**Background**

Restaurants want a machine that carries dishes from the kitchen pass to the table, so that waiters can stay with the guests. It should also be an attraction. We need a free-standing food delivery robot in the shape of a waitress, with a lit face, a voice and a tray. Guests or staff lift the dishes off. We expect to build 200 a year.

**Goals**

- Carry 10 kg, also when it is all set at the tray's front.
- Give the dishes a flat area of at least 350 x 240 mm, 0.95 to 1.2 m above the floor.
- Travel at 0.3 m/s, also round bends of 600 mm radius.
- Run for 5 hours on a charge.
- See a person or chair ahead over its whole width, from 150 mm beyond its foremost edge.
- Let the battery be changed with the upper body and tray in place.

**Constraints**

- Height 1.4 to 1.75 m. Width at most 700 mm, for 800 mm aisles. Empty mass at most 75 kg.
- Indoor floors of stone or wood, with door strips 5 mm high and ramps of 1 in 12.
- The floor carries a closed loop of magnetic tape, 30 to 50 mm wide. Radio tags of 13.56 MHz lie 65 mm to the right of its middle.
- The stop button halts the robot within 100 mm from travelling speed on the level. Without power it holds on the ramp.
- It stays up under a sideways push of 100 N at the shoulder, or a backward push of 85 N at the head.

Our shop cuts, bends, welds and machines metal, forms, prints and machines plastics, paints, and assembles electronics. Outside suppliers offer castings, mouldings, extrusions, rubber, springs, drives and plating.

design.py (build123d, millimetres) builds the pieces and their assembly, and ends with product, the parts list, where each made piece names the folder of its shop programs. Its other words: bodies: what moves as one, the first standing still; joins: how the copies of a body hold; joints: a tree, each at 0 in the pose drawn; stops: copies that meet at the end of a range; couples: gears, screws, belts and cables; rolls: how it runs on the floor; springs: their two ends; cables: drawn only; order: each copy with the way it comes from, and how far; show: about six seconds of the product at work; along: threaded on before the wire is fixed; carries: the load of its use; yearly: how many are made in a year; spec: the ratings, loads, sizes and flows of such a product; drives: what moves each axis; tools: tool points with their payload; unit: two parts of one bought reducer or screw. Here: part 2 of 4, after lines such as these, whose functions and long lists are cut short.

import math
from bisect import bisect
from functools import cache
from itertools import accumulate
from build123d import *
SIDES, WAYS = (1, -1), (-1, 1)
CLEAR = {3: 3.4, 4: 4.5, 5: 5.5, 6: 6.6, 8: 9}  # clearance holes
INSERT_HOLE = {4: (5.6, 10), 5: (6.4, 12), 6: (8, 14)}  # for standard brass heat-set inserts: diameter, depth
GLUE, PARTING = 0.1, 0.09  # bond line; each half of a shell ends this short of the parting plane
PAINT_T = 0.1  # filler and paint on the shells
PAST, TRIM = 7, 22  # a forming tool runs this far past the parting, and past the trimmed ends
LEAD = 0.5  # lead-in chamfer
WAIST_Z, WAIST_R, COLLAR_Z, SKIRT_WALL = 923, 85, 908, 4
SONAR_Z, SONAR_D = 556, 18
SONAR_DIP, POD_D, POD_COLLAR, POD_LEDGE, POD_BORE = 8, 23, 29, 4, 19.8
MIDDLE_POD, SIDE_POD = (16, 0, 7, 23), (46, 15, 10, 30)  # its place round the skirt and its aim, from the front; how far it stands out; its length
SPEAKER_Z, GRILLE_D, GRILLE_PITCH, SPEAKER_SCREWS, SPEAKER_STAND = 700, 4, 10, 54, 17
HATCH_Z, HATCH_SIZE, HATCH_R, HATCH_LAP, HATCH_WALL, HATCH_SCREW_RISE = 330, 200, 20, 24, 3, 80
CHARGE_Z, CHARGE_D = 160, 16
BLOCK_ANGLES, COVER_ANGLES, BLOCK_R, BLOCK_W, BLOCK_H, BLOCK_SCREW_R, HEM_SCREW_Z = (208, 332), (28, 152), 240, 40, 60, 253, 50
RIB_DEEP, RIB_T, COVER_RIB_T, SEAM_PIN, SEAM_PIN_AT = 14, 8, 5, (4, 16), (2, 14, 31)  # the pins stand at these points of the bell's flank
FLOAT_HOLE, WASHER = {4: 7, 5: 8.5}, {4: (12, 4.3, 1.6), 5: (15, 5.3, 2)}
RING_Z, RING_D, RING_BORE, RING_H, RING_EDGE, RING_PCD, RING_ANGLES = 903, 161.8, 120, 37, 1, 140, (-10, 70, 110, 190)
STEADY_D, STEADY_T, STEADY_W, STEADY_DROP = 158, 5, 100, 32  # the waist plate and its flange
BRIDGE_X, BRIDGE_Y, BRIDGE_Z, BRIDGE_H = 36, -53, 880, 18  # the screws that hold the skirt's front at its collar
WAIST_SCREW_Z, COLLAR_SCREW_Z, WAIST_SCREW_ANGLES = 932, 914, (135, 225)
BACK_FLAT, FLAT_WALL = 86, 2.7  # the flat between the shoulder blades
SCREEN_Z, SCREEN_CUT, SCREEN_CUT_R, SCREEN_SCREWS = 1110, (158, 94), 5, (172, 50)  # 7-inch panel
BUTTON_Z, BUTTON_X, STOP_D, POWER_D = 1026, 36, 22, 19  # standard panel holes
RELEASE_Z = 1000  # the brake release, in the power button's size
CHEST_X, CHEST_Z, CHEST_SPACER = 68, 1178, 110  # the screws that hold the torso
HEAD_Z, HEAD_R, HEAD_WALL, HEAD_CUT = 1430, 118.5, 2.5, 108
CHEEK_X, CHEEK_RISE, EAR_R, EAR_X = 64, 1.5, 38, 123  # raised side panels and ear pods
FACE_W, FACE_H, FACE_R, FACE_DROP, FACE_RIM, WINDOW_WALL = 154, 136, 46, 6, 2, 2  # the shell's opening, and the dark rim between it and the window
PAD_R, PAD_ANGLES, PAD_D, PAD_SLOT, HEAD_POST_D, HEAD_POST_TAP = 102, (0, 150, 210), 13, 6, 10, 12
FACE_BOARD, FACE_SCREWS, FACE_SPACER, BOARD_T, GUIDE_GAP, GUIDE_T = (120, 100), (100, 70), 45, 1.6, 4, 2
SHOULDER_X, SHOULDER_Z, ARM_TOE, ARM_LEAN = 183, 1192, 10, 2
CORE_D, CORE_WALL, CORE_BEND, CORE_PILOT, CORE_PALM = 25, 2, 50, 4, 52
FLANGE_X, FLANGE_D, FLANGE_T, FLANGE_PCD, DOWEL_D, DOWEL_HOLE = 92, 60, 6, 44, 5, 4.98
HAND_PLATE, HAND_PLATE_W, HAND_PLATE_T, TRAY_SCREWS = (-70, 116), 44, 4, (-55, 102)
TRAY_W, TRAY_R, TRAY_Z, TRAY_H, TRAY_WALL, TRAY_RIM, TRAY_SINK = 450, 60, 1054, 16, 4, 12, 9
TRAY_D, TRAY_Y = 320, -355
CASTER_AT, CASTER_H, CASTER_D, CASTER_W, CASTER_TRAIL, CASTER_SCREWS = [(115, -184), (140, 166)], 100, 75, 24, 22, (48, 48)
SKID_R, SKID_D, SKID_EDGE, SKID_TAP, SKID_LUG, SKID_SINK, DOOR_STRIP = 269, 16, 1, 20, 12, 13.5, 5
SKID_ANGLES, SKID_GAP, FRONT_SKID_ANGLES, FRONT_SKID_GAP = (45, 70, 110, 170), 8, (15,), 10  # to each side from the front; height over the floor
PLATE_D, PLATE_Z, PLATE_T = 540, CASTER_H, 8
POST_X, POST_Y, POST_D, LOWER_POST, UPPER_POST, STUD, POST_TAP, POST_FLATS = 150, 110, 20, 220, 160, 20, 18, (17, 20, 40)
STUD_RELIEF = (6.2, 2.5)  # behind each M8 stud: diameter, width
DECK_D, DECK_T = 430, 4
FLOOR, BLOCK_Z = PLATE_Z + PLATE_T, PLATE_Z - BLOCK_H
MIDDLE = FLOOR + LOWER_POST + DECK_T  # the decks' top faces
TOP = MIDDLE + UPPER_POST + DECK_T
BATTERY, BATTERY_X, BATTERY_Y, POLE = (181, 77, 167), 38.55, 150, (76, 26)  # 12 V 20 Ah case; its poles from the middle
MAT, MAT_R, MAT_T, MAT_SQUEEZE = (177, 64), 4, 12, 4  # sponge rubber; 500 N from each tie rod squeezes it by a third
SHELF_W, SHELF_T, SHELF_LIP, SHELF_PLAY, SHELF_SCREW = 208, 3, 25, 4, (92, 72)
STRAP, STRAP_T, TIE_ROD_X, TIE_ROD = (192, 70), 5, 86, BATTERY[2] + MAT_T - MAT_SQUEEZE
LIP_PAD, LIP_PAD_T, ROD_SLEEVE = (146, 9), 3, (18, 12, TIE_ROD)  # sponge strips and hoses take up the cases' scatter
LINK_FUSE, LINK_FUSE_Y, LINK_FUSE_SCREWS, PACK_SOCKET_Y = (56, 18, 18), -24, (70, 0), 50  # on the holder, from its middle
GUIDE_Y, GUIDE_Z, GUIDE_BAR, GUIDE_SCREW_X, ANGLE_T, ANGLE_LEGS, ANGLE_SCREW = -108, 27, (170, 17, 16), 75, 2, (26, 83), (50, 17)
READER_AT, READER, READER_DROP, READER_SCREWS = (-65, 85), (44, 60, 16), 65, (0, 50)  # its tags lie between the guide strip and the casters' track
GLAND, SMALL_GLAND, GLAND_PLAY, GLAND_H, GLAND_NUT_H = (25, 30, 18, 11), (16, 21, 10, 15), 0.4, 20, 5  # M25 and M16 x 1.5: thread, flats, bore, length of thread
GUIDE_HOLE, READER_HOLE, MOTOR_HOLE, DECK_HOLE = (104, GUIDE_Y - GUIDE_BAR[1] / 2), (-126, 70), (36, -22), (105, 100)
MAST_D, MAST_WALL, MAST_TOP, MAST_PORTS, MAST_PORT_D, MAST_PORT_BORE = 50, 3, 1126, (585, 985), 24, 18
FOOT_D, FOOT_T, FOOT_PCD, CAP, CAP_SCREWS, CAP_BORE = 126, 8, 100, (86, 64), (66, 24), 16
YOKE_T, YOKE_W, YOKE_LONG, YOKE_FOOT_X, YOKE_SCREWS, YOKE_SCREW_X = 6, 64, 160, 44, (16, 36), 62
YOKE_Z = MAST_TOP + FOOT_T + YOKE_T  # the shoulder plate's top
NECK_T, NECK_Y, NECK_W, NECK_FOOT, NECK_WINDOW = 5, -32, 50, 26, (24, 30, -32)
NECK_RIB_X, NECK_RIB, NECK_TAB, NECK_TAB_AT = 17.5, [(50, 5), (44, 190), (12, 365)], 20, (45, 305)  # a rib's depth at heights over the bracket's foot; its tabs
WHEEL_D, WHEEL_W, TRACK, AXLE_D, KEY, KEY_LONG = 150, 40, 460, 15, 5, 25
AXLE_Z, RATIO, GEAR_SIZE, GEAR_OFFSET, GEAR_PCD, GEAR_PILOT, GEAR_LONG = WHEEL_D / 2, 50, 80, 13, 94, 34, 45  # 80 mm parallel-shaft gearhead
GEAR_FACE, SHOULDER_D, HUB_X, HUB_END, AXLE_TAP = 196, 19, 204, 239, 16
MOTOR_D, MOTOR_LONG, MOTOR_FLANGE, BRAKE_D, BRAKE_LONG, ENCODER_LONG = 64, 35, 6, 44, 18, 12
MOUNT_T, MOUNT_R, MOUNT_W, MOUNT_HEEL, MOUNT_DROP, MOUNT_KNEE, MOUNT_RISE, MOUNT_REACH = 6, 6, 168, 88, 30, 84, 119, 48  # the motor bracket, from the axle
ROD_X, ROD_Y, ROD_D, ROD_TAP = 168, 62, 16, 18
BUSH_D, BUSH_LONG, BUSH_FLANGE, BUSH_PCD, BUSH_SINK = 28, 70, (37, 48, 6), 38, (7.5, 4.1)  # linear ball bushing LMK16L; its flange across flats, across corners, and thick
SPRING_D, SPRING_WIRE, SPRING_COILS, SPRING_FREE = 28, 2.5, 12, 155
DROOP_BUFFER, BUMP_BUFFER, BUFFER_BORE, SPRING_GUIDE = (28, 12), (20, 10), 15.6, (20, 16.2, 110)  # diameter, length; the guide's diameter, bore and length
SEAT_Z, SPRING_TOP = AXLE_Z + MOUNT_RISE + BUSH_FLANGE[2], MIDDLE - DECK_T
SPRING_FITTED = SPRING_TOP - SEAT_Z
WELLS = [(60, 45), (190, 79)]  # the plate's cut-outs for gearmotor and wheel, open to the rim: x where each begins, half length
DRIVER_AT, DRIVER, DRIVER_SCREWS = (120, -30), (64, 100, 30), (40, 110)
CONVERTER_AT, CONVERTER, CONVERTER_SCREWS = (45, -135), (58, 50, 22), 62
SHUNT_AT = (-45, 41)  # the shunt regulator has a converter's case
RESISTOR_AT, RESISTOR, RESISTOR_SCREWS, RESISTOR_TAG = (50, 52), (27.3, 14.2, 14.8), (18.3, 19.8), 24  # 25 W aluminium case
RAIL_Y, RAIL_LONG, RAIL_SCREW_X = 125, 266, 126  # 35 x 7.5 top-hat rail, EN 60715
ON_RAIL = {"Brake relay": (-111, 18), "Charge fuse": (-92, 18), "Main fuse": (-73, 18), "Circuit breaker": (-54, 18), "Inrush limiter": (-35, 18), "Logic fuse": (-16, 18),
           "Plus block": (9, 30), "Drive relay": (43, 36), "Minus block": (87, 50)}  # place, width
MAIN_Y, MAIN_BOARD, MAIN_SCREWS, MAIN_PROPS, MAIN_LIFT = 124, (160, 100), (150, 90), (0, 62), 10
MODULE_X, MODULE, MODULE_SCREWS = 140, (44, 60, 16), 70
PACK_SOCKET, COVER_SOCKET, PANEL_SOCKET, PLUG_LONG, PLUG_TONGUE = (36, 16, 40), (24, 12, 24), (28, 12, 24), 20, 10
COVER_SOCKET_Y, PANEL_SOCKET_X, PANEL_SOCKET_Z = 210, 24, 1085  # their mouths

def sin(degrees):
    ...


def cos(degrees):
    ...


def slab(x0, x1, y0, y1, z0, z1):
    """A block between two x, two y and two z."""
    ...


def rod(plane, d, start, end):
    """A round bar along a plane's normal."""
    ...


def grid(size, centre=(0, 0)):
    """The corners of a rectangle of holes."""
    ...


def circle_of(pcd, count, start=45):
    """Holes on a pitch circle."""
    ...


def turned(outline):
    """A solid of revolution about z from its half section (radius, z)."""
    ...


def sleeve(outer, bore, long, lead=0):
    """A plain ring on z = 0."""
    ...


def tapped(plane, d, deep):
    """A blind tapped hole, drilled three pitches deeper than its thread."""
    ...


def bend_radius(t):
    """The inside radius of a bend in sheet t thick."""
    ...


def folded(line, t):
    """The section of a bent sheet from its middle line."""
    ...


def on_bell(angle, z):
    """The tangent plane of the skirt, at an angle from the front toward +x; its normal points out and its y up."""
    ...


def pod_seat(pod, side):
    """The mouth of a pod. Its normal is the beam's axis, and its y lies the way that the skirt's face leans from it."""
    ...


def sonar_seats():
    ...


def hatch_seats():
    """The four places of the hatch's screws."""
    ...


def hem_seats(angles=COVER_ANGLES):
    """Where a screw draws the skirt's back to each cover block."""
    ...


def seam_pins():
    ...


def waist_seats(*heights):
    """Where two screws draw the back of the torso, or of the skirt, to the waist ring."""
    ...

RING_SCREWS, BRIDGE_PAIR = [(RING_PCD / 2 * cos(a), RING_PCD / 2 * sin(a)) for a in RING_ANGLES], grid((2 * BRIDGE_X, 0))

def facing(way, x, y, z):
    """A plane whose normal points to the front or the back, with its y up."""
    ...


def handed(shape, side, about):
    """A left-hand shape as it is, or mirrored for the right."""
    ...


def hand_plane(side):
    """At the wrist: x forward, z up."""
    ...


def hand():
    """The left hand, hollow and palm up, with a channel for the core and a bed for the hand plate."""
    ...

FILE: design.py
def make_left_hand():
    return handed(hand(), 1, Plane.XZ)


def make_right_hand():
    return handed(hand(), -1, Plane.XZ)


def tray_screws():
    return [(hand_plane(side) * Pos(x, 0, 0)).position for side in SIDES for x in TRAY_SCREWS]


def tray_dish(inset):
    """The dish of the tray, whose wall slopes at 45 degrees."""
    with BuildPart() as part:
        for z in (inset, TRAY_H + PAST):
            margin = TRAY_RIM + TRAY_H - z + (inset - TRAY_WALL) * math.sqrt(2)
            with BuildSketch(Plane.XY.offset(z)):
                RectangleRounded(TRAY_W - 2 * margin, TRAY_D - 2 * margin, TRAY_R - margin)
        loft()
    return part.part


def make_tray():
    outer, inner = tray_dish(0), tray_dish(TRAY_WALL)
    with BuildPart() as part:
        add(outer)
        split(bisect_by=Plane.XY.offset(TRAY_H), keep=Keep.BOTTOM)
        with BuildSketch(Plane.XY.offset(TRAY_H)):
            RectangleRounded(TRAY_W, TRAY_D, TRAY_R)
        extrude(amount=-TRAY_WALL)
        add(inner, mode=Mode.SUBTRACT)
        with Locations(*((p.X, p.Y - TRAY_Y, TRAY_WALL) for p in tray_screws())):
            CounterSinkHole(CLEAR[4] / 2, TRAY_SINK / 2, counter_sink_angle=90)
    return part.part


# ---------------------------------------------------------------- chassis
POSTS = grid((2 * POST_X, 2 * POST_Y))
RODS, CASTERS = [(side * ROD_X, way * ROD_Y) for side in SIDES for way in WAYS], [(side * x, y) for side in SIDES for x, y in CASTER_AT]
SKIDS, FRONT_SKIDS = ([(side * SKID_R * sin(a), -SKID_R * cos(a)) for side in SIDES for a in angles] for angles in (SKID_ANGLES, FRONT_SKID_ANGLES))
CASTER_HOLES = [p for centre in CASTERS for p in grid(CASTER_SCREWS, centre)]
BLOCK_SCREWS = [(BLOCK_SCREW_R * cos(a), BLOCK_SCREW_R * sin(a)) for a in BLOCK_ANGLES + COVER_ANGLES]
PACK_HOLES = grid((2 * SHELF_SCREW[0], 0), (0, BATTERY_Y + SHELF_SCREW[1]))
ANGLE_HOLES = [(side * ANGLE_SCREW[0], GUIDE_Y + ANGLE_SCREW[1]) for side in SIDES]
READER_HOLES = grid(READER_SCREWS, READER_AT)
DRIVER_HOLES = [p for side in SIDES for p in grid(DRIVER_SCREWS, (side * DRIVER_AT[0], DRIVER_AT[1]))]
CONVERTER_HOLES = [p for centre in (CONVERTER_AT, (-CONVERTER_AT[0], CONVERTER_AT[1]), SHUNT_AT) for p in grid((0, CONVERTER_SCREWS), centre)]
RESISTOR_HOLES = grid(RESISTOR_SCREWS, RESISTOR_AT)[::3]
RAIL_HOLES = grid((2 * RAIL_SCREW_X, 0), (0, RAIL_Y))
MODULE_HOLES = grid((2 * MODULE_X, MODULE_SCREWS))
MAIN_HOLES = grid(MAIN_SCREWS, (0, MAIN_Y)) + grid(MAIN_PROPS, (0, MAIN_Y))
MIDDLE_GLANDS, SENSOR_GLANDS = [(side * MOTOR_HOLE[0], MOTOR_HOLE[1]) for side in SIDES], [GUIDE_HOLE, READER_HOLE]
TOP_GLANDS = [(side * DECK_HOLE[0], DECK_HOLE[1]) for side in SIDES]


def socket_screws(size, mouth=0):
    """The two screws of a connector's socket, whose mouth faces +y."""
    return grid((size[0] - 10, 0), (0, mouth - size[2] + 6))


PLATE_TAPS = {6: CASTER_HOLES + PACK_HOLES, 5: ANGLE_HOLES, 3: READER_HOLES}  # thread: places
MIDDLE_TAPS = {4: DRIVER_HOLES + CONVERTER_HOLES + RAIL_HOLES, 3: RESISTOR_HOLES + socket_screws(COVER_SOCKET, COVER_SOCKET_Y)}
TOP_TAPS = {3: MAIN_HOLES + MODULE_HOLES}


def pierced(outline, t, *holes):
    """A flat plate from its outline and its (diameter, places) of round holes."""
    with BuildPart() as part:
        with BuildSketch():
            add(outline)
            for d, places in holes:
                with Locations(*places):
                    Circle(d / 2, mode=Mode.SUBTRACT)
        extrude(amount=t, dir=(0, 0, 1))
    return part.part


def disc(d):
    return Face(Wire.make_circle(d / 2))


def make_bottom_plate():
    with BuildSketch() as outline:
        Circle(PLATE_D / 2)
        with Locations(*SKIDS, *FRONT_SKIDS):
            Circle(SKID_LUG)
        with BuildSketch(mode=Mode.SUBTRACT) as wells:
            for x, half in WELLS:
                with GridLocations(x + PLATE_D, 0, 2, 1):
                    Rectangle(PLATE_D - x, 2 * half)
            fillet(wells.vertices(), 4)
    plate = pierced(outline.sketch, PLATE_T, (8.4, POSTS), (CLEAR[6], BLOCK_SCREWS + RODS), (SMALL_GLAND[0] + GLAND_PLAY, SENSOR_GLANDS), *PLATE_TAPS.items())
    with BuildPart() as part:
        add(plate)
        with Locations(*((x, y, PLATE_T) for x, y in SKIDS + FRONT_SKIDS)):  # the skids' screws lie flush, so that the battery pack slides over them
            CounterSinkHole(CLEAR[6] / 2, SKID_SINK / 2, counter_sink_angle=90)
    return part.part


def skid(gap):
    """It hangs under the bottom plate and ends gap over the floor."""
    hole = tapped(Plane.XY, 6, SKID_TAP)
    with BuildPart() as part:
        with BuildSketch():
            Circle(SKID_D / 2)
        extrude(amount=gap - PLATE_Z)
        chamfer(part.edges().sort_by(Axis.Z)[0], SKID_EDGE)
        chamfer(part.edges().sort_by(Axis.Z)[-1], LEAD)
        add(hole, mode=Mode.SUBTRACT)
    return part.part


def make_skid():
    return skid(SKID_GAP)


def make_front_skid():
    return skid(FRONT_SKID_GAP)


def make_middle_deck():
    return pierced(disc(DECK_D), DECK_T, (8.4, POSTS), (CLEAR[6], RODS), (GLAND[0] + GLAND_PLAY, MIDDLE_GLANDS), (SMALL_GLAND[0] + GLAND_PLAY, SENSOR_GLANDS), *MIDDLE_TAPS.items())


def make_top_deck():
    return pierced(disc(DECK_D), DECK_T, (CLEAR[8], POSTS + circle_of(FOOT_PCD, 4)), (GLAND[0] + GLAND_PLAY, [*TOP_GLANDS, (0, 0)]), *TOP_TAPS.items())


def stud(long, d=8):
    """Half section of a threaded end below z = 0, with its relief."""
    root, wide = STUD_RELIEF
    return [(0, -long), (d / 2 - 1, -long), (d / 2, 1 - long), (d / 2, -wide), (root / 2, -wide), (root / 2, 0)]


def post(high):
    body = turned([*stud(STUD), (POST_D / 2 - LEAD, 0), (POST_D / 2, LEAD), (POST_D / 2, high - LEAD), (POST_D / 2 - LEAD, high), (0, high)])
    hole = tapped(Plane.XY.offset(high), 8, POST_TAP)
    across, long, below = POST_FLATS
    with BuildPart() as part:
        add(body)
        add(hole, mode=Mode.SUBTRACT)
        with Locations((0, 0, high - below)), GridLocations(across + 10, 0, 2, 1):  # spanner flats
            Box(10, POST_D, long, mode=Mode.SUBTRACT)
    return part.part


def make_lower_post():
    return post(LOWER_POST)


def make_upper_post():
    return post(UPPER_POST)


LIP_Y = (BATTERY[0] + SHELF_PLAY + SHELF_T) / 2
SHELF_LINE = [(LIP_Y, SHELF_LIP), (LIP_Y, SHELF_T / 2), (-LIP_Y, SHELF_T / 2), (-LIP_Y, SHELF_LIP)]
TIE_RODS = grid((2 * TIE_ROD_X, 0))
SHELF_HOLES = [(6, TIE_RODS), (CLEAR[6], grid((2 * SHELF_SCREW[0], 0), (0, SHELF_SCREW[1])))]  # the first take press-in studs, flush below
LINK_FUSE_HOLES = grid(LINK_FUSE_SCREWS, (0, LINK_FUSE_Y))
STRAP_TAPS = LINK_FUSE_HOLES + socket_screws(PACK_SOCKET, PACK_SOCKET_Y)


def make_battery_shelf():  # slides on the bottom plate, where two screws behind the decks hold it; its lips hold the cases lengthwise
    section = folded(SHELF_LINE, SHELF_T)
    with BuildPart() as part:
        with BuildSketch(Plane.YZ):
            add(section)
        extrude(amount=SHELF_W / 2, both=True)
        with BuildSketch(Plane.XZ):
            RectangleRounded(SHELF_W, 2 * SHELF_LIP, SHELF_T)
        extrude(amount=BATTERY[0], both=True, mode=Mode.INTERSECT)
        for d, places in SHELF_HOLES:
            with Locations(*places):
                Cylinder(d / 2, 4 * SHELF_T, mode=Mode.SUBTRACT)
    return part.part


def make_battery_holder():  # screwed down on the tie rods, it presses the cases into their mats; it carries the pack's fuse and socket
    with BuildSketch() as outline:
        RectangleRounded(*STRAP, 8)
    return pierced(outline.sketch, STRAP_T, (CLEAR[6], TIE_RODS), (3, STRAP_TAPS))


def make_battery_mat():
    with BuildPart() as part:
        with BuildSketch():
            RectangleRounded(*MAT, MAT_R)
        extrude(amount=MAT_T)
    return part.part


def make_lip_pad():
    with BuildPart() as part:
        with BuildSketch():
            RectangleRounded(*LIP_PAD, MAT_R)
        extrude(amount=LIP_PAD_T)
    return part.part


ANGLE_LINE = [(ANGLE_LEGS[0], -ANGLE_T / 2), (ANGLE_T / 2, -ANGLE_T / 2), (ANGLE_T / 2, -ANGLE_LEGS[1])]
ANGLE_SLOT = 7  # the guide sensor's height is set in these slots


def make_sensor_bracket():  # aluminium, so that it leaves the strip's field alone
    section = folded(ANGLE_LINE, ANGLE_T)
    with BuildPart() as part:
        with BuildSketch(Plane.YZ):
            add(section)
        extrude(amount=GUIDE_BAR[0] / 2, both=True)
        with Locations((0, ANGLE_SCREW[1])), GridLocations(2 * ANGLE_SCREW[0], 0, 2, 1):
            Cylinder(CLEAR[5] / 2, 4 * ANGLE_T, mode=Mode.SUBTRACT)
        with BuildSketch(Plane.XZ), Locations((0, GUIDE_Z - PLATE_Z)), GridLocations(2 * GUIDE_SCREW_X, 0, 2, 1):
            SlotOverall(ANGLE_SLOT, CLEAR[4], rotation=90)
        extrude(amount=-2 * ANGLE_T, mode=Mode.SUBTRACT)
    return part.part


MAST_Z = TOP + 1


def make_mast():
    with BuildPart() as part:
        with BuildSketch():
            Circle(MAST_D / 2)
            Circle(MAST_D / 2 - MAST_WALL, mode=Mode.SUBTRACT)
        extrude(amount=MAST_TOP - MAST_Z)
        with BuildSketch(Plane.XZ), Locations(*((0, z - MAST_Z) for z in MAST_PORTS)):  # the trunk cable's ports
            Circle(MAST_PORT_D / 2)
        extrude(amount=-MAST_D, mode=Mode.SUBTRACT)
    return part.part


def make_mast_foot():
    return pierced(disc(FOOT_D), FOOT_T, (MAST_D + 0.4, [(0, 0)]), (CLEAR[8], circle_of(FOOT_PCD, 4)))


def make_mast_cap():
    with BuildSketch() as outline:
        RectangleRounded(*CAP, 8)
    return pierced(outline.sketch, FOOT_T, (CAP_BORE, [(0, 0)]), (6, grid(CAP_SCREWS)))


YOKE_RISE = SHOULDER_Z - YOKE_Z
YOKE_LINE = [(YOKE_FOOT_X, YOKE_T / 2), (FLANGE_X - YOKE_T / 2, YOKE_T / 2), (FLANGE_X - YOKE_T / 2, YOKE_RISE + YOKE_W / 2)]
YOKE_EAR_HOLES = [(CORE_D + 0.4, [(0, 0)]), (CLEAR[6], circle_of(FLANGE_PCD, 4)), (DOWEL_D + 0.3, [(0, FLANGE_PCD / 2)])]
YOKE_FOOT_HOLES = grid(YOKE_SCREWS, (YOKE_SCREW_X, 0))
YOKE_BASE_HOLES = [(CAP_BORE, [(0, 0)]), (CLEAR[6], grid(CAP_SCREWS))]
SHOULDER_TAPS = [(side * x, y) for side in SIDES for x, y in YOKE_FOOT_HOLES]


def make_shoulder_plate():
    with BuildSketch() as outline:
        RectangleRounded(YOKE_LONG, YOKE_W, 4)
    return pierced(outline.sketch, YOKE_T, *YOKE_BASE_HOLES, (6, SHOULDER_TAPS))


def make_shoulder_yoke():  # one is screwed to each arm on the bench; the play at its foot lets the hand swing 6 mm each way, to meet the tray's holes
    section = folded(YOKE_LINE, YOKE_T)
    with BuildPart() as part:
        with BuildSketch(Plane.XZ):
            add(section)
        extrude(amount=YOKE_W / 2, both=True)
        with BuildSketch(Plane.YZ), Locations((0, YOKE_RISE)):
            Circle(YOKE_W / 2)
            Rectangle(YOKE_W + 2, 2 * YOKE_RISE, align=(Align.CENTER, Align.MAX))
            for d, places in YOKE_EAR_HOLES:
                with Locations(*places):
                    Circle(d / 2, mode=Mode.SUBTRACT)
        extrude(amount=FLANGE_X + 1, mode=Mode.INTERSECT)
        with Locations(*YOKE_FOOT_HOLES):
            Cylinder(CLEAR[6] / 2, 4 * YOKE_T, mode=Mode.SUBTRACT)
    return part.part


NECK_Z, NECK_BEND = YOKE_Z, NECK_T + bend_radius(NECK_T)
PADS = [(PAD_R * sin(a), PAD_R * cos(a)) for a in PAD_ANGLES]


def neck_upright():
    """The neck bracket above its bend, seen from the front: chest wings, neck and head plate. y is the height over its foot."""
    head, chest = HEAD_Z - NECK_Z, CHEST_Z - NECK_Z
    half = [(CAP[0] / 2, NECK_BEND), (CAP[0] / 2, chest - 12), (CHEST_X + 9, chest - 9), (CHEST_X + 9, chest + 9), (NECK_W / 2, chest + 45), (NECK_W / 2, head - 100),
            (PADS[1][0] + 8, head + PADS[1][1] - 7), (FACE_SCREWS[0] / 2 + 9, head + FACE_SCREWS[1] / 2), (8, head + PAD_R + 7)]
    with BuildSketch() as sketch:
        Polygon(*half, *((-x, y) for x, y in reversed(half)), align=None)
        fillet(sketch.vertices().filter_by(lambda v: v.Y > NECK_BEND + 1), 5)
        with Locations((0, head + NECK_WINDOW[2])):
            RectangleRounded(*NECK_WINDOW[:2], 10, mode=Mode.SUBTRACT)
        with Locations(*((side * NECK_RIB_X, z) for side in SIDES for z in NECK_TAB_AT)):
            Rectangle(NECK_T + 0.2, NECK_TAB + 0.2, mode=Mode.SUBTRACT)
        for d, places in (CLEAR[5], grid((2 * CHEST_X, 0), (0, chest))), (CLEAR[4], [(x, head + z) for x, z in [(0, 0), *PADS[1:]]]):
            with Locations(*places):
                Circle(d / 2, mode=Mode.SUBTRACT)
        with Locations((0, head + PAD_R)):  # the two lower pads set the head's height
            SlotOverall(PAD_SLOT, CLEAR[4], rotation=90, mode=Mode.SUBTRACT)
    return sketch.sketch


NECK_TAPS = grid(FACE_SCREWS, (0, HEAD_Z - NECK_Z - FACE_DROP))


def make_neck_bracket():
    foot = folded([(NECK_FOOT - NECK_Y, NECK_T / 2), (NECK_T / 2, NECK_T / 2), (NECK_T / 2, NECK_BEND + 1)], NECK_T)
    upright = neck_upright()
    with BuildPart() as part:
        with BuildSketch(Plane.YZ):
            add(foot)
        extrude(amount=CAP[0] / 2, both=True)
        with BuildSketch(Plane.XZ):
            add(upright)
            with Locations(*NECK_TAPS):
                Circle(1.5, mode=Mode.SUBTRACT)
        extrude(amount=NECK_T, dir=(0, 1, 0))
        for d, places in YOKE_BASE_HOLES:
            with Locations((0, -NECK_Y)), Locations(*places):
                Cylinder(d / 2, 4 * NECK_T, mode=Mode.SUBTRACT)
    return part.part


def make_neck_rib():  # two are tabbed and welded behind the neck bracket, and make a channel of it; x runs backward and y up
    with BuildPart() as part:
        with BuildSketch():
            Polygon((0, NECK_BEND + 1), (NECK_BEND + 1 - NECK_T, NECK_T), *NECK_RIB, (0, NECK_RIB[-1][1]), align=None)
            with Locations(*((0, z) for z in NECK_TAB_AT)):
                Rectangle(2 * (NECK_T - 1), NECK_TAB)
        extrude(amount=NECK_T)
    return part.part


def make_main_board():
    with BuildSketch() as outline:
        RectangleRounded(*MAIN_BOARD, 3)
    return pierced(outline.sketch, BOARD_T, (3.2, grid(MAIN_SCREWS) + grid(MAIN_PROPS)))


# ---------------------------------------------------------------- drive carriages
GEAR_HOLES = [(y, z + GEAR_OFFSET) for y, z in circle_of(GEAR_PCD, 4)]
MOUNT_LINE = [(MOUNT_T / 2, -MOUNT_DROP), (MOUNT_T / 2, MOUNT_RISE - MOUNT_T / 2), (-MOUNT_REACH, MOUNT_RISE - MOUNT_T / 2)]
MOUNT_BORE, MOUNT_BUSHES = BUSH_D + 0.5, grid((0, 2 * ROD_Y), (ROD_X - GEAR_FACE, 0))  # the bushings are tightened on their rods
MOUNT_TAPS = [(x + u, y + v) for x, y in MOUNT_BUSHES for u, v in circle_of(BUSH_PCD, 4)]


def mount_web(top):
    """The motor bracket's web about the axle, up to the height top, with the gearhead's pilot and screw holes."""
    half = [(MOUNT_HEEL / 2, -MOUNT_DROP), (MOUNT_W / 2, MOUNT_KNEE), (MOUNT_W / 2, top)]
    with BuildSketch() as sketch:
        Polygon(*half, *((-y, z) for y, z in reversed(half)), align=None)
        fillet(sketch.vertices(), MOUNT_R)
        Circle(GEAR_PILOT / 2 + 0.1, mode=Mode.SUBTRACT)
        with Locations(*GEAR_HOLES):
            Circle(CLEAR[6] / 2, mode=Mode.SUBTRACT)
    return sketch.sketch


def make_motor_bracket():  # x runs outward from the gearhead's face
    section, web = folded(MOUNT_LINE, MOUNT_T), mount_web(2 * MOUNT_RISE)
    with BuildPart() as part:
        with BuildSketch(Plane.XZ):
            add(section)
        extrude(amount=MOUNT_W / 2, both=True)
        with BuildSketch(Plane.YZ):
            add(web)
        extrude(amount=MOUNT_W, both=True, mode=Mode.INTERSECT)
        with BuildSketch():
            RectangleRounded(2 * MOUNT_REACH, MOUNT_W, MOUNT_R)
            with Locations(*MOUNT_BUSHES):
                Circle(MOUNT_BORE / 2, mode=Mode.SUBTRACT)
            with Locations(*MOUNT_TAPS):
                Circle(2, mode=Mode.SUBTRACT)
        extrude(amount=MOUNT_W, both=True, mode=Mode.INTERSECT)
    return part.part


def make_spring():  # 2 N/mm; 54 N as fitted. Two and the carriage's weight press a wheel down with 150 N: 110 N at full droop, 180 N at full bump
    return sleeve(SPRING_D, SPRING_D - 2 * SPRING_WIRE, SPRING_FITTED)


# ---------------------------------------------------------------- standard parts
def screw(standard, d, long):
    """A screw whose head bears on z = 0, with its socket."""
    head = {"ISO4762": [({3: 2.75, 4: 3.5, 5: 4.25, 6: 5, 8: 6.5}.get(d, 0), z) for z in (0, d)],
            "ISO7380": [(0.95 * d, 0), (0.95 * d, 0.1 * d), (0.75 * d, 0.38 * d), (0.4 * d, 0.55 * d)],
            "ISO7045": [(0.93 * d, 0), (0.93 * d, 0.4 * d), (0.55 * d, 0.8 * d)],
            "ISO10642": [(1.12 * d, 0)]}[standard]
    top, neck = head[-1][1], -0.62 * d if standard == "ISO10642" else 0
    body = turned([(0, -long), (0.4 * d, -long), (d / 2, 0.1 * d - long), (d / 2, neck), *head, (0, top)])
    with BuildPart() as part:
        add(body)
        with BuildSketch(Plane.XY.offset(top)):
            RegularPolygon(0.3 * d, 6, major_radius=False)
        extrude(amount=-0.4 * d, mode=Mode.SUBTRACT)
    return part.part


def nut(d, flats, high, collar=0):
    with BuildPart() as part:
        with BuildSketch():
            RegularPolygon(flats / 2, 6, major_radius=False)
        extrude(amount=high)
        if collar:
            Cylinder(0.45 * flats, high + collar, align=(Align.CENTER, Align.CENTER, Align.MIN))
        Hole(d / 2)
    return part.part


def insert(d, long):
    """A brass heat-set insert below z = 0, without the knurl that melts into its hole's wall."""
    r = INSERT_HOLE[d][0] / 2
    return turned([(d / 2, -long), (r, -long), (r, 0), (d / 2, 0)])


def standoff(d, flats, long, male=0):
    """A hexagon spacer on z = 0, with a tapped hole above, and a stud or a second hole below."""
    with BuildPart() as part:
        with BuildSketch():
            RegularPolygon(flats / 2, 6, major_radius=False)
        extrude(amount=long)
        with Locations((0, 0, long)):
            Hole(d / 2, min(3 * d, long - 1))
        if male:
            Cylinder(d / 2, male, align=(Align.CENTER, Align.CENTER, Align.MAX))
        else:
            Hole(d / 2, 3 * d)
    return part.part


def pin(d, long):
    return turned([(0, 0), (d / 2 - LEAD, 0), (d / 2, LEAD), (d / 2, long - LEAD), (d / 2 - LEAD, long), (0, long)])


def make_guide_rod():  # hardened and ground to 16 g6, with spanner flats near its top
    body, holes = pin(ROD_D, LOWER_POST), [tapped(Plane((0, 0, z), z_dir=(0, 0, way)), 6, ROD_TAP) for z, way in ((0, -1), (LOWER_POST, 1))]
    with BuildPart() as part:
        add(body)
        add(holes, mode=Mode.SUBTRACT)
        with Locations((0, 0, LOWER_POST - 2 * ROD_TAP)), GridLocations(ROD_D, 0, 2, 1):
            Box(2, ROD_D, 10, mode=Mode.SUBTRACT)
    return part.part


def make_linear_bushing():  # its flange stands on z = 0; the balls are drawn as a plain bore
    flats, corners, thick = BUSH_FLANGE
    with BuildPart() as part:
        with BuildSketch():
            Circle(corners / 2)
            Rectangle(flats, flats, mode=Mode.INTERSECT)
        extrude(amount=thick)
        Cylinder(BUSH_D / 2, BUSH_LONG - thick, align=(Align.CENTER, Align.CENTER, Align.MAX))
        chamfer(part.edges().group_by(Axis.Z)[0], LEAD)
        Hole(ROD_D / 2 + 0.02)
        with Locations((0, 0, thick)), PolarLocations(BUSH_PCD / 2, 4, 45):
            CounterBoreHole(CLEAR[4] / 2, BUSH_SINK[0] / 2, BUSH_SINK[1])
    return part.part


def cable_gland(d, flats, bore, long):  # splits to go round plugged cables; the insert that grips each of them is drawn as one bore
    r = d / 2
    body = turned([(0, -long), (r - 1, -long), (r, 1 - long), (r, 0), (r + 1.5, 0), (r + 1.5, GLAND_H - 3), (r - 1.5, GLAND_H), (0, GLAND_H)])
    with BuildPart() as part:
        with BuildSketch():
            RegularPolygon(flats / 2, 6, major_radius=False)
        extrude(amount=6)
        add(body)
        Hole(bore / 2)
    return part.part


def make_mast_grommet():  # as it lies in the tube's wall; z points out of the port
    upright, r = Plane((0, 0, 0), (1, 0, 0), (0, 1, 0)), MAST_D / 2
    skin_of = lambda outer, inner: rod(upright, 2 * outer, -20, 20) - rod(upright, 2 * inner, -20, 20)
    rings = [sleeve(MAST_PORT_D + 2 * lip, MAST_PORT_BORE, MAST_D) & skin_of(outer, inner) for lip, outer, inner in ((2, r + 2, r), (0, r, r - MAST_WALL), (0.8, r - MAST_WALL, r - MAST_WALL - 1))]
    with BuildPart() as part:
        add(rings)
    return part.part


def make_cable_bush():
    r, long = CAP_BORE / 2 - 0.1, FOOT_T + YOKE_T + NECK_T + 1
    return turned([(r - 2, -long), (r - LEAD, -long), (r, LEAD - long), (r, 0), (r + 2, 0), (r + 2, 2), (r - 2, 2)])


# ---------------------------------------------------------------- bought units
GEAR_BACK = GEAR_FACE - GEAR_LONG
MOTOR_BACK = GEAR_BACK - MOTOR_FLANGE - MOTOR_LONG
BRAKE_BACK = MOTOR_BACK - BRAKE_LONG


def square_flange(start, long):
    with BuildPart() as part:
        with BuildSketch(Plane.XY.offset(start)), Locations((GEAR_OFFSET, 0)):
            RectangleRounded(GEAR_SIZE, GEAR_SIZE, 7)
            with PolarLocations(GEAR_PCD / 2, 4, 45):
                Circle(CLEAR[6] / 2, mode=Mode.SUBTRACT)
        extrude(amount=long)
    return part.part


def make_motor_stator():  # on the axle's axis, with x up; the motor lies GEAR_OFFSET above it
    flange, on = square_flange(GEAR_BACK - MOTOR_FLANGE, MOTOR_FLANGE), Plane((GEAR_OFFSET, 0, 0))
    with BuildPart() as part:
        add([flange, rod(on, MOTOR_D, MOTOR_BACK, GEAR_BACK - 1)])
        add(slab(GEAR_OFFSET, GEAR_OFFSET + MOTOR_D / 2 + 6, -8, 8, MOTOR_BACK + 10, MOTOR_BACK + 28))  # the lead's socket
        add([rod(on, 33, MOTOR_BACK + 6, GEAR_BACK - 8), rod(on, 8.06, 0, GEAR_BACK)], mode=Mode.SUBTRACT)
    return part.part


def make_motor_rotor():
    tail, front = BRAKE_BACK - ENCODER_LONG + 3, GEAR_BACK - 8.2
    return turned([(0, tail), (4, tail), (4, tail + 2), (13, tail + 2), (13, tail + 3), (4, tail + 3), (4, MOTOR_BACK + 6.2), (16, MOTOR_BACK + 6.2), (16, front), (4, front), (4, GEAR_BACK + 15), (0, GEAR_BACK + 15)])


def make_motor_brake():  # on the motor's tail; springs close it and its coil opens it
    return sleeve(BRAKE_D, 8.06, BRAKE_LONG, LEAD)


def make_encoder():
    return turned([(0, 0), (20, 0), (20, ENCODER_LONG), (15, ENCODER_LONG), (15, 2), (0, 2)])


def make_gearhead():
    case = square_flange(GEAR_BACK, GEAR_LONG)
    with BuildPart() as part:
        add([case, rod(Plane.XY, GEAR_PILOT, GEAR_BACK + 1, GEAR_FACE + 3)])
        add([rod(Plane.XY, 48, GEAR_BACK + 17.8, GEAR_BACK + 30.2), rod(Plane.XY, SHOULDER_D + 0.06, GEAR_BACK + 20, HUB_X), rod(Plane((GEAR_OFFSET, 0, 0)), 14.06, GEAR_BACK + 2.8, GEAR_BACK + 20),
             rod(Plane((GEAR_OFFSET, 0, 0)), 10, 0, GEAR_BACK + 3)], mode=Mode.SUBTRACT)
    return part.part


AXLE_END = HUB_END - 1  # so that the end screw draws the hub against the shaft's shoulder


def make_gearhead_shaft():  # with its key, DIN 6885 A 5 x 5, which lies 3 deep
    r, shoulder = AXLE_D / 2, SHOULDER_D / 2
    body = turned([(0, GEAR_BACK + 18), (23, GEAR_BACK + 18), (23, GEAR_BACK + 30), (shoulder, GEAR_BACK + 30), (shoulder, HUB_X), (r, HUB_X), (r, AXLE_END - LEAD), (r - LEAD, AXLE_END), (0, AXLE_END)])
    hole = tapped(Plane.XY.offset(AXLE_END), 6, AXLE_TAP)
    with BuildPart() as part:
        add(body)
        add(hole, mode=Mode.SUBTRACT)
        with BuildSketch(Plane.YZ.offset(r - 3)), Locations((0, (HUB_X + AXLE_END) / 2)):
            SlotOverall(KEY_LONG, KEY, rotation=90)
        extrude(amount=KEY)
    return part.part


WHEEL_IN, WHEEL_OUT, RIM_R = TRACK / 2 - WHEEL_W / 2, TRACK / 2 + WHEEL_W / 2, WHEEL_D / 2 - 12


def make_wheel_hub():  # 15 H7 bore with a 5 mm keyway
    bore, boss, web = AXLE_D / 2 + 0.01, 14, (TRACK / 2 - 3, TRACK / 2 + 3)
    body = turned([(bore, HUB_X + LEAD), (bore + LEAD, HUB_X), (boss, HUB_X), (boss + 2, web[0]), (RIM_R - 6, web[0]), (RIM_R - 5, WHEEL_IN), (RIM_R, WHEEL_IN),
                   (RIM_R, WHEEL_OUT), (RIM_R - 5, WHEEL_OUT), (RIM_R - 6, web[1]), (boss + 2, web[1]), (boss, HUB_END), (bore, HUB_END)])
    with BuildPart() as part:
        add(body)
        add(slab(0, AXLE_D / 2 + 2.3, -KEY / 2, KEY / 2, HUB_X, HUB_END), mode=Mode.SUBTRACT)
        with Locations((0, 0, WHEEL_OUT)), PolarLocations(38, 6):
            Hole(10)
    return part.part


def make_tyre():
    with BuildPart() as part:
        with BuildSketch(Plane.XZ) as section:
            with Locations((RIM_R, WHEEL_IN)):
                Rectangle(WHEEL_D / 2 - RIM_R, WHEEL_W, align=Align.MIN)
            fillet(section.vertices().group_by(Axis.X)[-1], 6)
        revolve(axis=Axis.Z)
    return part.part


def make_caster_plate():  # with its race and kingpin
    with BuildSketch() as outline:
        RectangleRounded(CASTER_SCREWS[0] + 16, CASTER_SCREWS[1] + 16, 6)
    plate = pierced(outline.sketch, 3, (CLEAR[6], grid(CASTER_SCREWS)))
    race = turned([(0, -13), (10, -13), (10, -10.1), (6, -10.1), (6, -3.9), (19, -3.9), (19, 1), (0, 1)])
    with BuildPart() as part:
        add([plate, race])
    return part.part

def make_caster_fork():  # about its swivel axis, on the floor
    top, axle, gap = CASTER_H - 7, CASTER_D / 2, CASTER_W / 2 + 1
    with BuildPart() as part:
        with BuildSketch(Plane.YZ):
            Polygon((-12, top - 3), (CASTER_TRAIL - 8, axle - 4), (CASTER_TRAIL, axle - 9), (CASTER_TRAIL + 8, axle - 4), (14, top - 3), align=None)
        extrude(amount=gap + 2.5, both=True)
        add(slab(-gap, gap, -50, 50, 0, top), mode=Mode.SUBTRACT)
        add([rod(Plane.XY, 43, top - 6, top), rod(Plane((0, CASTER_TRAIL, axle), z_dir=(1, 0, 0)), 8, -gap - 4, gap + 4)])
        add(rod(Plane.XY, 12.1, top - 6, top), mode=Mode.SUBTRACT)
    return part.part


def make_caster_wheel():
    r, w = CASTER_D / 2, CASTER_W / 2
    half = [(r, w - 4), (r - 3, w), (r - 8, w), (r - 10, 6), (11, 6), (9, w + 0.8), (4.04, w + 0.8)]
    return turned([*((x, -z) for x, z in reversed(half)), *half])


POLE_DROP, POLE_WELL, POLE_TAG = 5, 16, (12, 6)  # the poles' tops and feet lie this far below the case's top; their section


def make_battery():
    long, wide, high = BATTERY
    with BuildPart() as part:
        with BuildSketch():
            RectangleRounded(long, wide, 4)
        extrude(amount=high)
        chamfer(part.edges().group_by(Axis.Z)[-1], 2)
        for side in SIDES:
            add(slab(side * (POLE[0] - 12), side * long, POLE[1] - 10, wide, high - POLE_WELL, high), mode=Mode.SUBTRACT)
        with BuildSketch(Plane.XY.offset(high - POLE_WELL)), Locations(*grid((2 * POLE[0], 0), (0, POLE[1]))):
            Rectangle(*POLE_TAG)
        extrude(amount=POLE_WELL - POLE_DROP)
    return part.part


def make_pole_boot():  # stretched over a pole and its cable's lug
    with BuildPart() as part:
        with BuildSketch():
            RectangleRounded(POLE_TAG[0] + 8, POLE_TAG[1] + 8, 4)
        extrude(amount=POLE_WELL)
        chamfer(part.edges().group_by(Axis.Z)[-1], 2)
        Box(POLE_TAG[0] - 0.2, POLE_TAG[1] - 0.2, 2 * (POLE_WELL - POLE_DROP), mode=Mode.SUBTRACT)
        Hole(2)
    return part.part


def tongue(size, play=0):
    """What a plug pushes into its socket, with a latch on each side; its contacts and key are left out."""
    x = size[0] / 2 - 3 + play
    half = [(x, 1), (x, play - 3), (x + 0.6, play - 3), (x, -7), (x, -PLUG_TONGUE - play)]
    with BuildPart() as part:
        with BuildSketch(Plane.XY.offset(size[1] / 2)):
            Polygon(*half, *((-u, v) for u, v in reversed(half)), align=None)
        extrude(amount=size[1] / 2 - 2 + play, both=True)
    return part.part


def connector_socket(size):
    """It lies on z = 0, with its mouth on y = 0."""
    cavity = tongue(size, 0.1)
    with BuildPart() as part:
        Box(size[0], size[2], size[1], align=(Align.CENTER, Align.MAX, Align.MIN))
        chamfer(part.edges().filter_by(Axis.Y), 1)
        add(cavity, mode=Mode.SUBTRACT)
        with Locations(*socket_screws(size)):
            Hole(CLEAR[3] / 2)
    return part.part


def connector_plug(size):
    nose = tongue(size)
    with BuildPart() as part:
        with Locations((0, 0, size[1] / 2)):
            Box(size[0], PLUG_LONG, size[1] - 1, align=(Align.CENTER, Align.MIN, Align.CENTER))
        chamfer(part.edges().filter_by(Axis.Y), 1)
        add(nose)
    return part.part


SOCKET_H = 8  # height of the plug-in terminals on drivers, converters and modules


def boxed(size, flange, holes, d, sockets):
    """A cased unit on a 2 mm flange, with plug-in terminals (x, y, width along x, along y) on its lid."""
    with BuildSketch() as outline:
        RectangleRounded(*flange, 3)
    base = pierced(outline.sketch, 2, (CLEAR[d], holes))
    with BuildPart() as part:
        with BuildSketch():
            RectangleRounded(size[0] - 1, size[1] - 1, 3)
        extrude(amount=size[2])
        chamfer(part.edges().group_by(Axis.Z)[-1], 1.5)
        add([base, *(slab(x - w / 2, x + w / 2, y - v / 2, y + v / 2, size[2] - 2, size[2] + SOCKET_H) for x, y, w, v in sockets)])
    return part.part


DRIVER_SOCKETS = {"plus": 38, "minus": 28, "motor": 8, "encoder": -14, "control": -36}


def make_driver():
    return boxed(DRIVER, (DRIVER[0], DRIVER_SCREWS[1] + 10), grid(DRIVER_SCREWS), 4, [(0, y, 12, 9 if y > 20 else 16) for y in DRIVER_SOCKETS.values()])


def make_converter():
    return boxed(CONVERTER, (CONVERTER[0], CONVERTER_SCREWS + 12), grid((0, CONVERTER_SCREWS)), 4, [(side * 16, 0, 10, 30) for side in SIDES])


def make_module():
    return boxed(MODULE, (MODULE[0], MODULE_SCREWS + 10), grid((0, MODULE_SCREWS)), 3, [(0, y, 14, 8) for y in (-18, 0, 18)])


def make_link_fuse():  # a covered holder with a cable's entry in each end
    return boxed(LINK_FUSE, (LINK_FUSE_SCREWS[0] + 10, LINK_FUSE[1]), grid(LINK_FUSE_SCREWS), 3, [])


def make_tag_reader():  # hangs on two spacers with its aerial 19 mm over the floor; its plug stands on its back
    case = boxed((READER[0], READER[1] - 18, READER[2]), READER[:2], grid(READER_SCREWS), 3, [])
    with BuildPart() as part:
        add([case, slab(-7, 7, -4, 4, -SOCKET_H, 1)])
    return part.part


def make_brake_resistor():  # a case with two feet on opposite corners and a tag at each end
    long, wide, high = RESISTOR
    with BuildPart() as part:
        Box(long, wide, high, align=(Align.CENTER, Align.CENTER, Align.MIN))
        chamfer(part.edges().filter_by(Axis.X).group_by(Axis.Z)[-1], 3)
        with BuildSketch(), Locations(*grid(RESISTOR_SCREWS)[::3]):
            Rectangle(long - RESISTOR_SCREWS[0], 8)
            Circle(1.6, mode=Mode.SUBTRACT)
        extrude(amount=2)
        add(rod(Plane((0, 0, high / 2), z_dir=(1, 0, 0)), 3, -RESISTOR_TAG - 1.5, RESISTOR_TAG + 1.5))
    return part.part


def make_guide_sensor():  # sixteen Hall elements in a potted bar
    long, wide, high = GUIDE_BAR
    with BuildPart() as part:
        Box(long, wide, high, align=(Align.CENTER, Align.MAX, Align.CENTER))
        chamfer(part.edges().filter_by(Axis.X), 1)
        add([rod(facing(1, side * GUIDE_SCREW_X, 0, 0), 4, -9, 0) for side in SIDES], mode=Mode.SUBTRACT)
    return part.part


RAIL = [(17.5, 7.5), (12.5, 7.5), (12.5, 1), (-12.5, 1), (-12.5, 7.5), (-17.5, 7.5), (-17.5, 6.5), (-13.5, 6.5), (-13.5, 0), (13.5, 0), (13.5, 6.5), (17.5, 6.5)]


def make_rail():
    with BuildPart() as part:
        with BuildSketch(Plane.YZ):
            Polygon(*RAIL, align=None)
        extrude(amount=RAIL_LONG / 2, both=True)
        with GridLocations(2 * RAIL_SCREW_X, 0, 2, 1):
            Cylinder(CLEAR[4] / 2, 4, mode=Mode.SUBTRACT)
    return part.part


TERMINAL_Y, TERMINAL_H = 32, 48


def rail_unit(name, nose=66, lever=14):
    """A unit that clips on the rail, with a row of terminals on each shoulder."""
    half = [(0, 7.5), (17.5, 7.5), (17.5, 6.5), (16.9, 6.5), (18.5, 3), (41, 3), (41, TERMINAL_H), (22, TERMINAL_H), (22, nose), (0, nose)]
    wide = ON_RAIL[name][1]
    with BuildPart() as part:
        with BuildSketch(Plane.YZ):
            Polygon(*half[1:-1], *((-y, z) for y, z in half[-2:0:-1]), align=None)
        extrude(amount=wide / 2, both=True)
        if lever:
            add(slab(-5, 5, -10, lever - 10, nose - 1, nose + 8))
    return part.part


def make_sonar():  # bezel outside, and two spring barbs behind the pod's ledge
    wall = POD_LEDGE + 0.3
    body = turned([(0, -24), (SONAR_D / 2 - 1, -24), (SONAR_D / 2 - 0.1, -22), (SONAR_D / 2 - 0.1, 0), (10.5, 0), (10.5, 1), (9.5, 2), (7.5, 2), (7.5, 1.5), (0, 1.5)])
    with BuildPart() as part:
        add(body)
        with BuildSketch(Plane.YZ):
            Polygon((SONAR_D / 2 + 0.6, -wall), (-SONAR_D / 2 - 0.6, -wall), (1 - SONAR_D / 2, -wall - 9), (SONAR_D / 2 - 1, -wall - 9), align=None)
        extrude(amount=1.5, both=True)
    return part.part


def make_speaker():
    with BuildSketch() as outline:
        RectangleRounded(66, 66, 6)
    frame = pierced(outline.sketch, 2, (CLEAR[3], grid((SPEAKER_SCREWS, SPEAKER_SCREWS))), (54, [(0, 0)]))
    basket = turned([(0, 10), (10, 10), (26, 0.5), (29, 0.5), (29, 3), (18, 14), (18, 28), (0, 28)])
    with BuildPart() as part:
        add([frame, basket])
    return part.part


SCREEN_DEEP, SCREEN_BEZEL, SCREEN_GLASS = 28, (186, 112, 8), (155, 87, 1)


def make_screen():
    with BuildPart() as part:
        with BuildSketch():
            RectangleRounded(*SCREEN_BEZEL[:2], 6)
        extrude(amount=SCREEN_BEZEL[2])
        chamfer(part.edges().group_by(Axis.Z)[-1], 2)
        with BuildSketch():
            RectangleRounded(SCREEN_CUT[0] - 1, SCREEN_CUT[1] - 1, SCREEN_CUT_R)
        extrude(amount=-SCREEN_DEEP)
        with Locations((0, 0, SCREEN_BEZEL[2])):
            Box(*SCREEN_GLASS[:2], 4 * SCREEN_GLASS[2], mode=Mode.SUBTRACT)
        with GridLocations(*SCREEN_SCREWS, 2, 2):
            Cylinder(1.5, 6, align=(Align.CENTER, Align.CENTER, Align.MIN), mode=Mode.SUBTRACT)
    return part.part


def make_screen_glass():
    with BuildPart() as part:
        Box(*SCREEN_GLASS, align=(Align.CENTER, Align.CENTER, Align.MIN))
    return part.part


STOP_DEEP, POWER_DEEP, CHARGE_DEEP = 30, 26, 18


def panel_part(d, deep, head):
    """A part that is threaded below its panel face z = 0."""
    return turned([(0, -deep), (d / 2 - 2, -deep), (d / 2 - 2, -14), (d / 2, -12), (d / 2, 0), *head])


def make_stop_button():
    return panel_part(STOP_D, STOP_DEEP, [(14, 0), (14, 8), (9, 8), (9, 15), (18, 15), (18, 21), (13, 26), (0, 28)])


def make_power_button():
    return panel_part(POWER_D, POWER_DEEP, [(11, 0), (11, 1), (10, 2), (8, 2), (8, 1.5), (7, 1.5), (7, 2.5), (0, 2.5)])


def make_charge_socket():
    return panel_part(CHARGE_D, CHARGE_DEEP, [(9.5, 0), (9.5, 2), (8, 2), (8, 7), (6.5, 7), (6.5, 0), (0, 0)])


# ---------------------------------------------------------------- where every copy stands
def up(places, z):
    return [Pos(x, y, z) for x, y in places]


def down(places, z):
    return [Pos(x, y, z) * Rot(180, 0, 0) for x, y in places]


def over(frames, places=((0, 0),), z=0, flip=False):
    """The same places in each of several frames."""
    return [(frame.location if isinstance(frame, Plane) else frame) * at for frame in frames for at in (down if flip else up)(places, z)]


def sideways(x, y, z):
    """A left and a right plane, each with its normal outward and its x up."""
    return [Plane((side * x, y, z), (0, 0, 1), (side, 0, 0)) for side in SIDES]


AXLES, FLANGES, EARS = sideways(0, 0, AXLE_Z), sideways(FLANGE_X, 0, SHOULDER_Z), sideways(EAR_X + GLUE, 0, HEAD_Z)
FACE, BACK, CHEST = [facing(-1, 0, 0, HEAD_Z)], [facing(1, 0, BACK_FLAT + PAINT_T, 0)], [facing(1, 0, NECK_Y, CHEST_Z)]
PAD_SEATS = [Pos(0, 0, HEAD_Z) * Rot(0, a, 0) * facing(1, 0, NECK_Y, PAD_R).location for a in PAD_ANGLES]
BRIDGE, CHEST_PAIR, FACE_HOLES = [facing(1, 0, BRIDGE_Y, BRIDGE_Z)], grid((2 * CHEST_X, 0)), grid(FACE_SCREWS, (0, -FACE_DROP))
STOP_AT, POWER_AT, RELEASE_AT, CHARGE_SEAT = [(-BUTTON_X, BUTTON_Z)], [(BUTTON_X, BUTTON_Z)], [(0, RELEASE_Z)], [on_bell(180, CHARGE_Z)]
RING_TOP, MAIN_Z, READER_Z, BATTERY_Z = RING_Z + RING_H, TOP + MAIN_LIFT, PLATE_Z - READER_DROP, FLOOR + SHELF_T + MAT_T - MAT_SQUEEZE
STRAP_Z, PACK, BATTERIES = BATTERY_Z + BATTERY[2], [Pos(0, BATTERY_Y)], [Pos(side * BATTERY_X, BATTERY_Y) * Rot(0, 0, -side * 90) for side in SIDES]
STRAP_TOP, BUSHES, GEAR_SCREWS = STRAP_Z + STRAP_T, up(RODS, SEAT_Z - BUSH_FLANGE[2]), [(z, y) for y, z in GEAR_HOLES]
PACK_MOUTH, COVER_MOUTH = Pos(0, BATTERY_Y + PACK_SOCKET_Y, STRAP_TOP), Pos(0, COVER_SOCKET_Y, MIDDLE)
PANEL_MOUTH = Plane((PANEL_SOCKET_X, BACK_FLAT + PAINT_T - SCREEN_DEEP, PANEL_SOCKET_Z), (0, 0, -1), (0, -1, 0)).location
HEM_WASHERS, BRIDGE_WASHERS = over(hem_seats(), z=SKIRT_WALL + GLUE + PAINT_T), over(BRIDGE, BRIDGE_PAIR, STEADY_T)
COLLAR_WASHERS = over(waist_seats(COLLAR_SCREW_Z), z=WAIST_R - RING_D / 2 + PAINT_T)
AT = {
    "Bottom plate": [Pos(0, 0, PLATE_Z)], "Middle deck": [Pos(0, 0, MIDDLE - DECK_T)], "Top deck": [Pos(0, 0, TOP - DECK_T)],
    "Lower post": up(POSTS, FLOOR), "Upper post": up(POSTS, MIDDLE), "Chassis nut": down(POSTS, PLATE_Z) + down(circle_of(FOOT_PCD, 4), TOP - DECK_T), "Deck screw": up(POSTS, TOP),
    "Small gland": up(SENSOR_GLANDS, FLOOR) + up(SENSOR_GLANDS, MIDDLE), "Small gland nut": down(SENSOR_GLANDS, PLATE_Z) + down(SENSOR_GLANDS, MIDDLE - DECK_T),
    "Cable gland": up(MIDDLE_GLANDS, MIDDLE) + up(TOP_GLANDS, TOP) + down([(0, 0)], TOP - DECK_T),
    "Gland nut": down(MIDDLE_GLANDS, MIDDLE - DECK_T) + down(TOP_GLANDS, TOP - DECK_T) + up([(0, 0)], TOP),
    "Caster plate": up(CASTERS, CASTER_H - 3), "Caster fork": up(CASTERS, 0), "Caster wheel": [Pos(x, y + CASTER_TRAIL, CASTER_D / 2) * Rot(0, 90, 0) for x, y in CASTERS],
    "Caster screw": down(CASTER_HOLES, CASTER_H - 3), "Skid": up(SKIDS, PLATE_Z), "Front skid": up(FRONT_SKIDS, PLATE_Z), "Skid screw": up(SKIDS + FRONT_SKIDS, FLOOR),
    # the battery pack
    "Battery shelf": over(PACK, z=FLOOR), "Shelf stud": over(PACK, TIE_RODS, FLOOR), "Shelf screw": up(PACK_HOLES, FLOOR + SHELF_T),
    "Battery mat": over(BATTERIES, z=FLOOR + SHELF_T), "Battery": over(BATTERIES, z=BATTERY_Z), "Pole boot": over(BATTERIES, grid((2 * POLE[0], 0), (0, POLE[1])), STRAP_Z - POLE_WELL),
    "Lip pad": over([facing(-way, 0, BATTERY_Y + way * (LIP_Y - SHELF_T / 2), FLOOR + SHELF_LIP - LIP_PAD[1] / 2) for way in WAYS]),
    "Tie rod": over(PACK, TIE_RODS, FLOOR + SHELF_T), "Rod sleeve": over(PACK, TIE_RODS, FLOOR + SHELF_T), "Battery holder": over(PACK, z=STRAP_Z), "Holder screw": over(PACK, TIE_RODS, STRAP_TOP),
    "Link fuse": over(PACK, [(0, LINK_FUSE_Y)], STRAP_TOP), "Link fuse screw": over(PACK, LINK_FUSE_HOLES, STRAP_TOP + 2),
    "Battery socket": [PACK_MOUTH], "Battery plug": [PACK_MOUTH], "Battery socket screw": over([PACK_MOUTH], socket_screws(PACK_SOCKET), PACK_SOCKET[1]),
    # sensors under the plate
    "Sensor bracket": [Pos(0, GUIDE_Y, PLATE_Z)], "Sensor bracket screw": down(ANGLE_HOLES, PLATE_Z - ANGLE_T), "Guide sensor": [Pos(0, GUIDE_Y, GUIDE_Z)],
    "Guide sensor screw": over([facing(1, 0, GUIDE_Y + ANGLE_T, GUIDE_Z)], grid((2 * GUIDE_SCREW_X, 0))),
    "Reader standoff": down(READER_HOLES, PLATE_Z), "Tag reader": down([READER_AT], READER_Z), "Reader screw": down(READER_HOLES, READER_Z - 2),
    # the two drives
    "Motor bracket": [Rot(0, 0, a) * Pos(GEAR_FACE, 0, AXLE_Z) for a in (0, 180)], "Linear bushing": BUSHES, "Bushing screw": over(BUSHES, circle_of(BUSH_PCD, 4), BUSH_FLANGE[2] - BUSH_SINK[1]),
    "Motor stator": over(AXLES), "Motor rotor": over(AXLES, [(GEAR_OFFSET, 0)]),
    "Motor brake": over(AXLES, [(GEAR_OFFSET, 0)], BRAKE_BACK), "Encoder": over(AXLES, [(GEAR_OFFSET, 0)], BRAKE_BACK - ENCODER_LONG),
    "Gearhead": over(AXLES), "Gearhead pinion": over(AXLES, [(GEAR_OFFSET, 0)], GEAR_BACK + 3), "Gearhead shaft": over(AXLES), "Gearhead screw": over(AXLES, GEAR_SCREWS, GEAR_FACE + MOUNT_T),
    "Gearhead nut": over(AXLES, GEAR_SCREWS, GEAR_BACK - MOTOR_FLANGE, flip=True), "Wheel hub": over(AXLES), "Tyre": over(AXLES), "Wheel washer": over(AXLES, z=HUB_END), "Wheel screw": over(AXLES, z=HUB_END + 2),
    "Guide rod": up(RODS, FLOOR), "Rod screw": down(RODS, PLATE_Z) + up(RODS, MIDDLE), "Droop buffer": up(RODS, FLOOR), "Spring": up(RODS, SEAT_Z),
    "Spring guide": up(RODS, SPRING_TOP - SPRING_GUIDE[2]), "Bump buffer": up(RODS, SPRING_TOP - SPRING_GUIDE[2] - BUMP_BUFFER[1]),
    # electrics on the decks
    "Motor driver": up([(side * DRIVER_AT[0], DRIVER_AT[1]) for side in SIDES], MIDDLE), "Converter 12 V": up([(-CONVERTER_AT[0], CONVERTER_AT[1])], MIDDLE), "Converter 5 V": up([CONVERTER_AT], MIDDLE),
    "Unit screw": up(DRIVER_HOLES + CONVERTER_HOLES, MIDDLE + 2) + up(RAIL_HOLES, MIDDLE + 1), "Rail": [Pos(0, RAIL_Y, MIDDLE)], "Shunt regulator": up([SHUNT_AT], MIDDLE),
    **{name: [Pos(x, RAIL_Y, MIDDLE)] for name, (x, _) in ON_RAIL.items()}, "Brake resistor": up([RESISTOR_AT], MIDDLE), "Resistor screw": up(RESISTOR_HOLES, MIDDLE + 2),
    "Cover socket": [COVER_MOUTH], "Cover plug": [COVER_MOUTH], "Cover socket screw": over([COVER_MOUTH], socket_screws(COVER_SOCKET), COVER_SOCKET[1]),
    "Board standoff": up(MAIN_HOLES, TOP), "Main board": [Pos(0, MAIN_Y, MAIN_Z)], "Board screw": up(MAIN_HOLES, MAIN_Z + BOARD_T) + up(MODULE_HOLES, TOP + 2),
    "Voice module": [Pos(-MODULE_X, 0, TOP)], "Radio module": [Pos(MODULE_X, 0, TOP)],
    # mast and shoulders
    "Mast foot": [Pos(0, 0, TOP)], "Mast": [Pos(0, 0, MAST_Z)], "Mast cap": [Pos(0, 0, MAST_TOP)], "Mast screw": up(circle_of(FOOT_PCD, 4), TOP + FOOT_T),
    "Mast grommet": over([facing(1, 0, 0, z) for z in MAST_PORTS]), "Cable bush": [Pos(0, 0, NECK_Z + NECK_T)],
    "Shoulder plate": [Pos(0, 0, YOKE_Z - YOKE_T)], "Shoulder yoke": [Rot(0, 0, a) * Pos(0, 0, YOKE_Z) for a in (0, 180)], "Shoulder screw": up(SHOULDER_TAPS, YOKE_Z + YOKE_T),
    "Neck bracket": [Pos(0, NECK_Y, NECK_Z)], "Neck rib": [Plane.YZ.offset(side * NECK_RIB_X - NECK_T / 2).location * Pos(NECK_Y + NECK_T, NECK_Z) for side in SIDES],
    "Yoke screw": up(grid(CAP_SCREWS), NECK_Z + NECK_T),
    # skirt
    "Skirt front": [Pos()], "Skirt back": [Pos()], "Hatch": [Pos()], "Hatch insert": over(hatch_seats()), "Hatch screw": over(hatch_seats(), z=HATCH_WALL + GLUE),
    **{name: [Pos(0, way * t / 2) * Rot(0, 0, a) * Plane.XZ.offset(-t / 2).location for a in (0, 180)] for name, way, t in (("Seam rib", -1, RIB_T), ("Cover rib", 1, COVER_RIB_T))},
    "Seam pin": over([facing(1, side * x, -RIB_T, z) for x, z in seam_pins() for side in SIDES]),
    "Sonar pod": over([pod_seat(MIDDLE_POD, side) for side in SIDES]), "Side sonar pod": over([pod_seat(SIDE_POD, side) for side in SIDES]), "Sonar": over(sonar_seats()),
    "Cover block": [Rot(0, 0, a) * Pos(0, 0, BLOCK_Z) for a in COVER_ANGLES], "Hem screw": over(HEM_WASHERS, z=WASHER[5][2]),
    "Skirt washer": HEM_WASHERS + BRIDGE_WASHERS, "Collar washer": COLLAR_WASHERS, "Collar screw": over(COLLAR_WASHERS, z=WASHER[4][2]),
    "Skirt block": [Rot(0, 0, a) * Pos(0, 0, BLOCK_Z) for a in BLOCK_ANGLES], "Block insert": up(BLOCK_SCREWS, PLATE_Z), "Skirt screw": up(BLOCK_SCREWS, FLOOR),
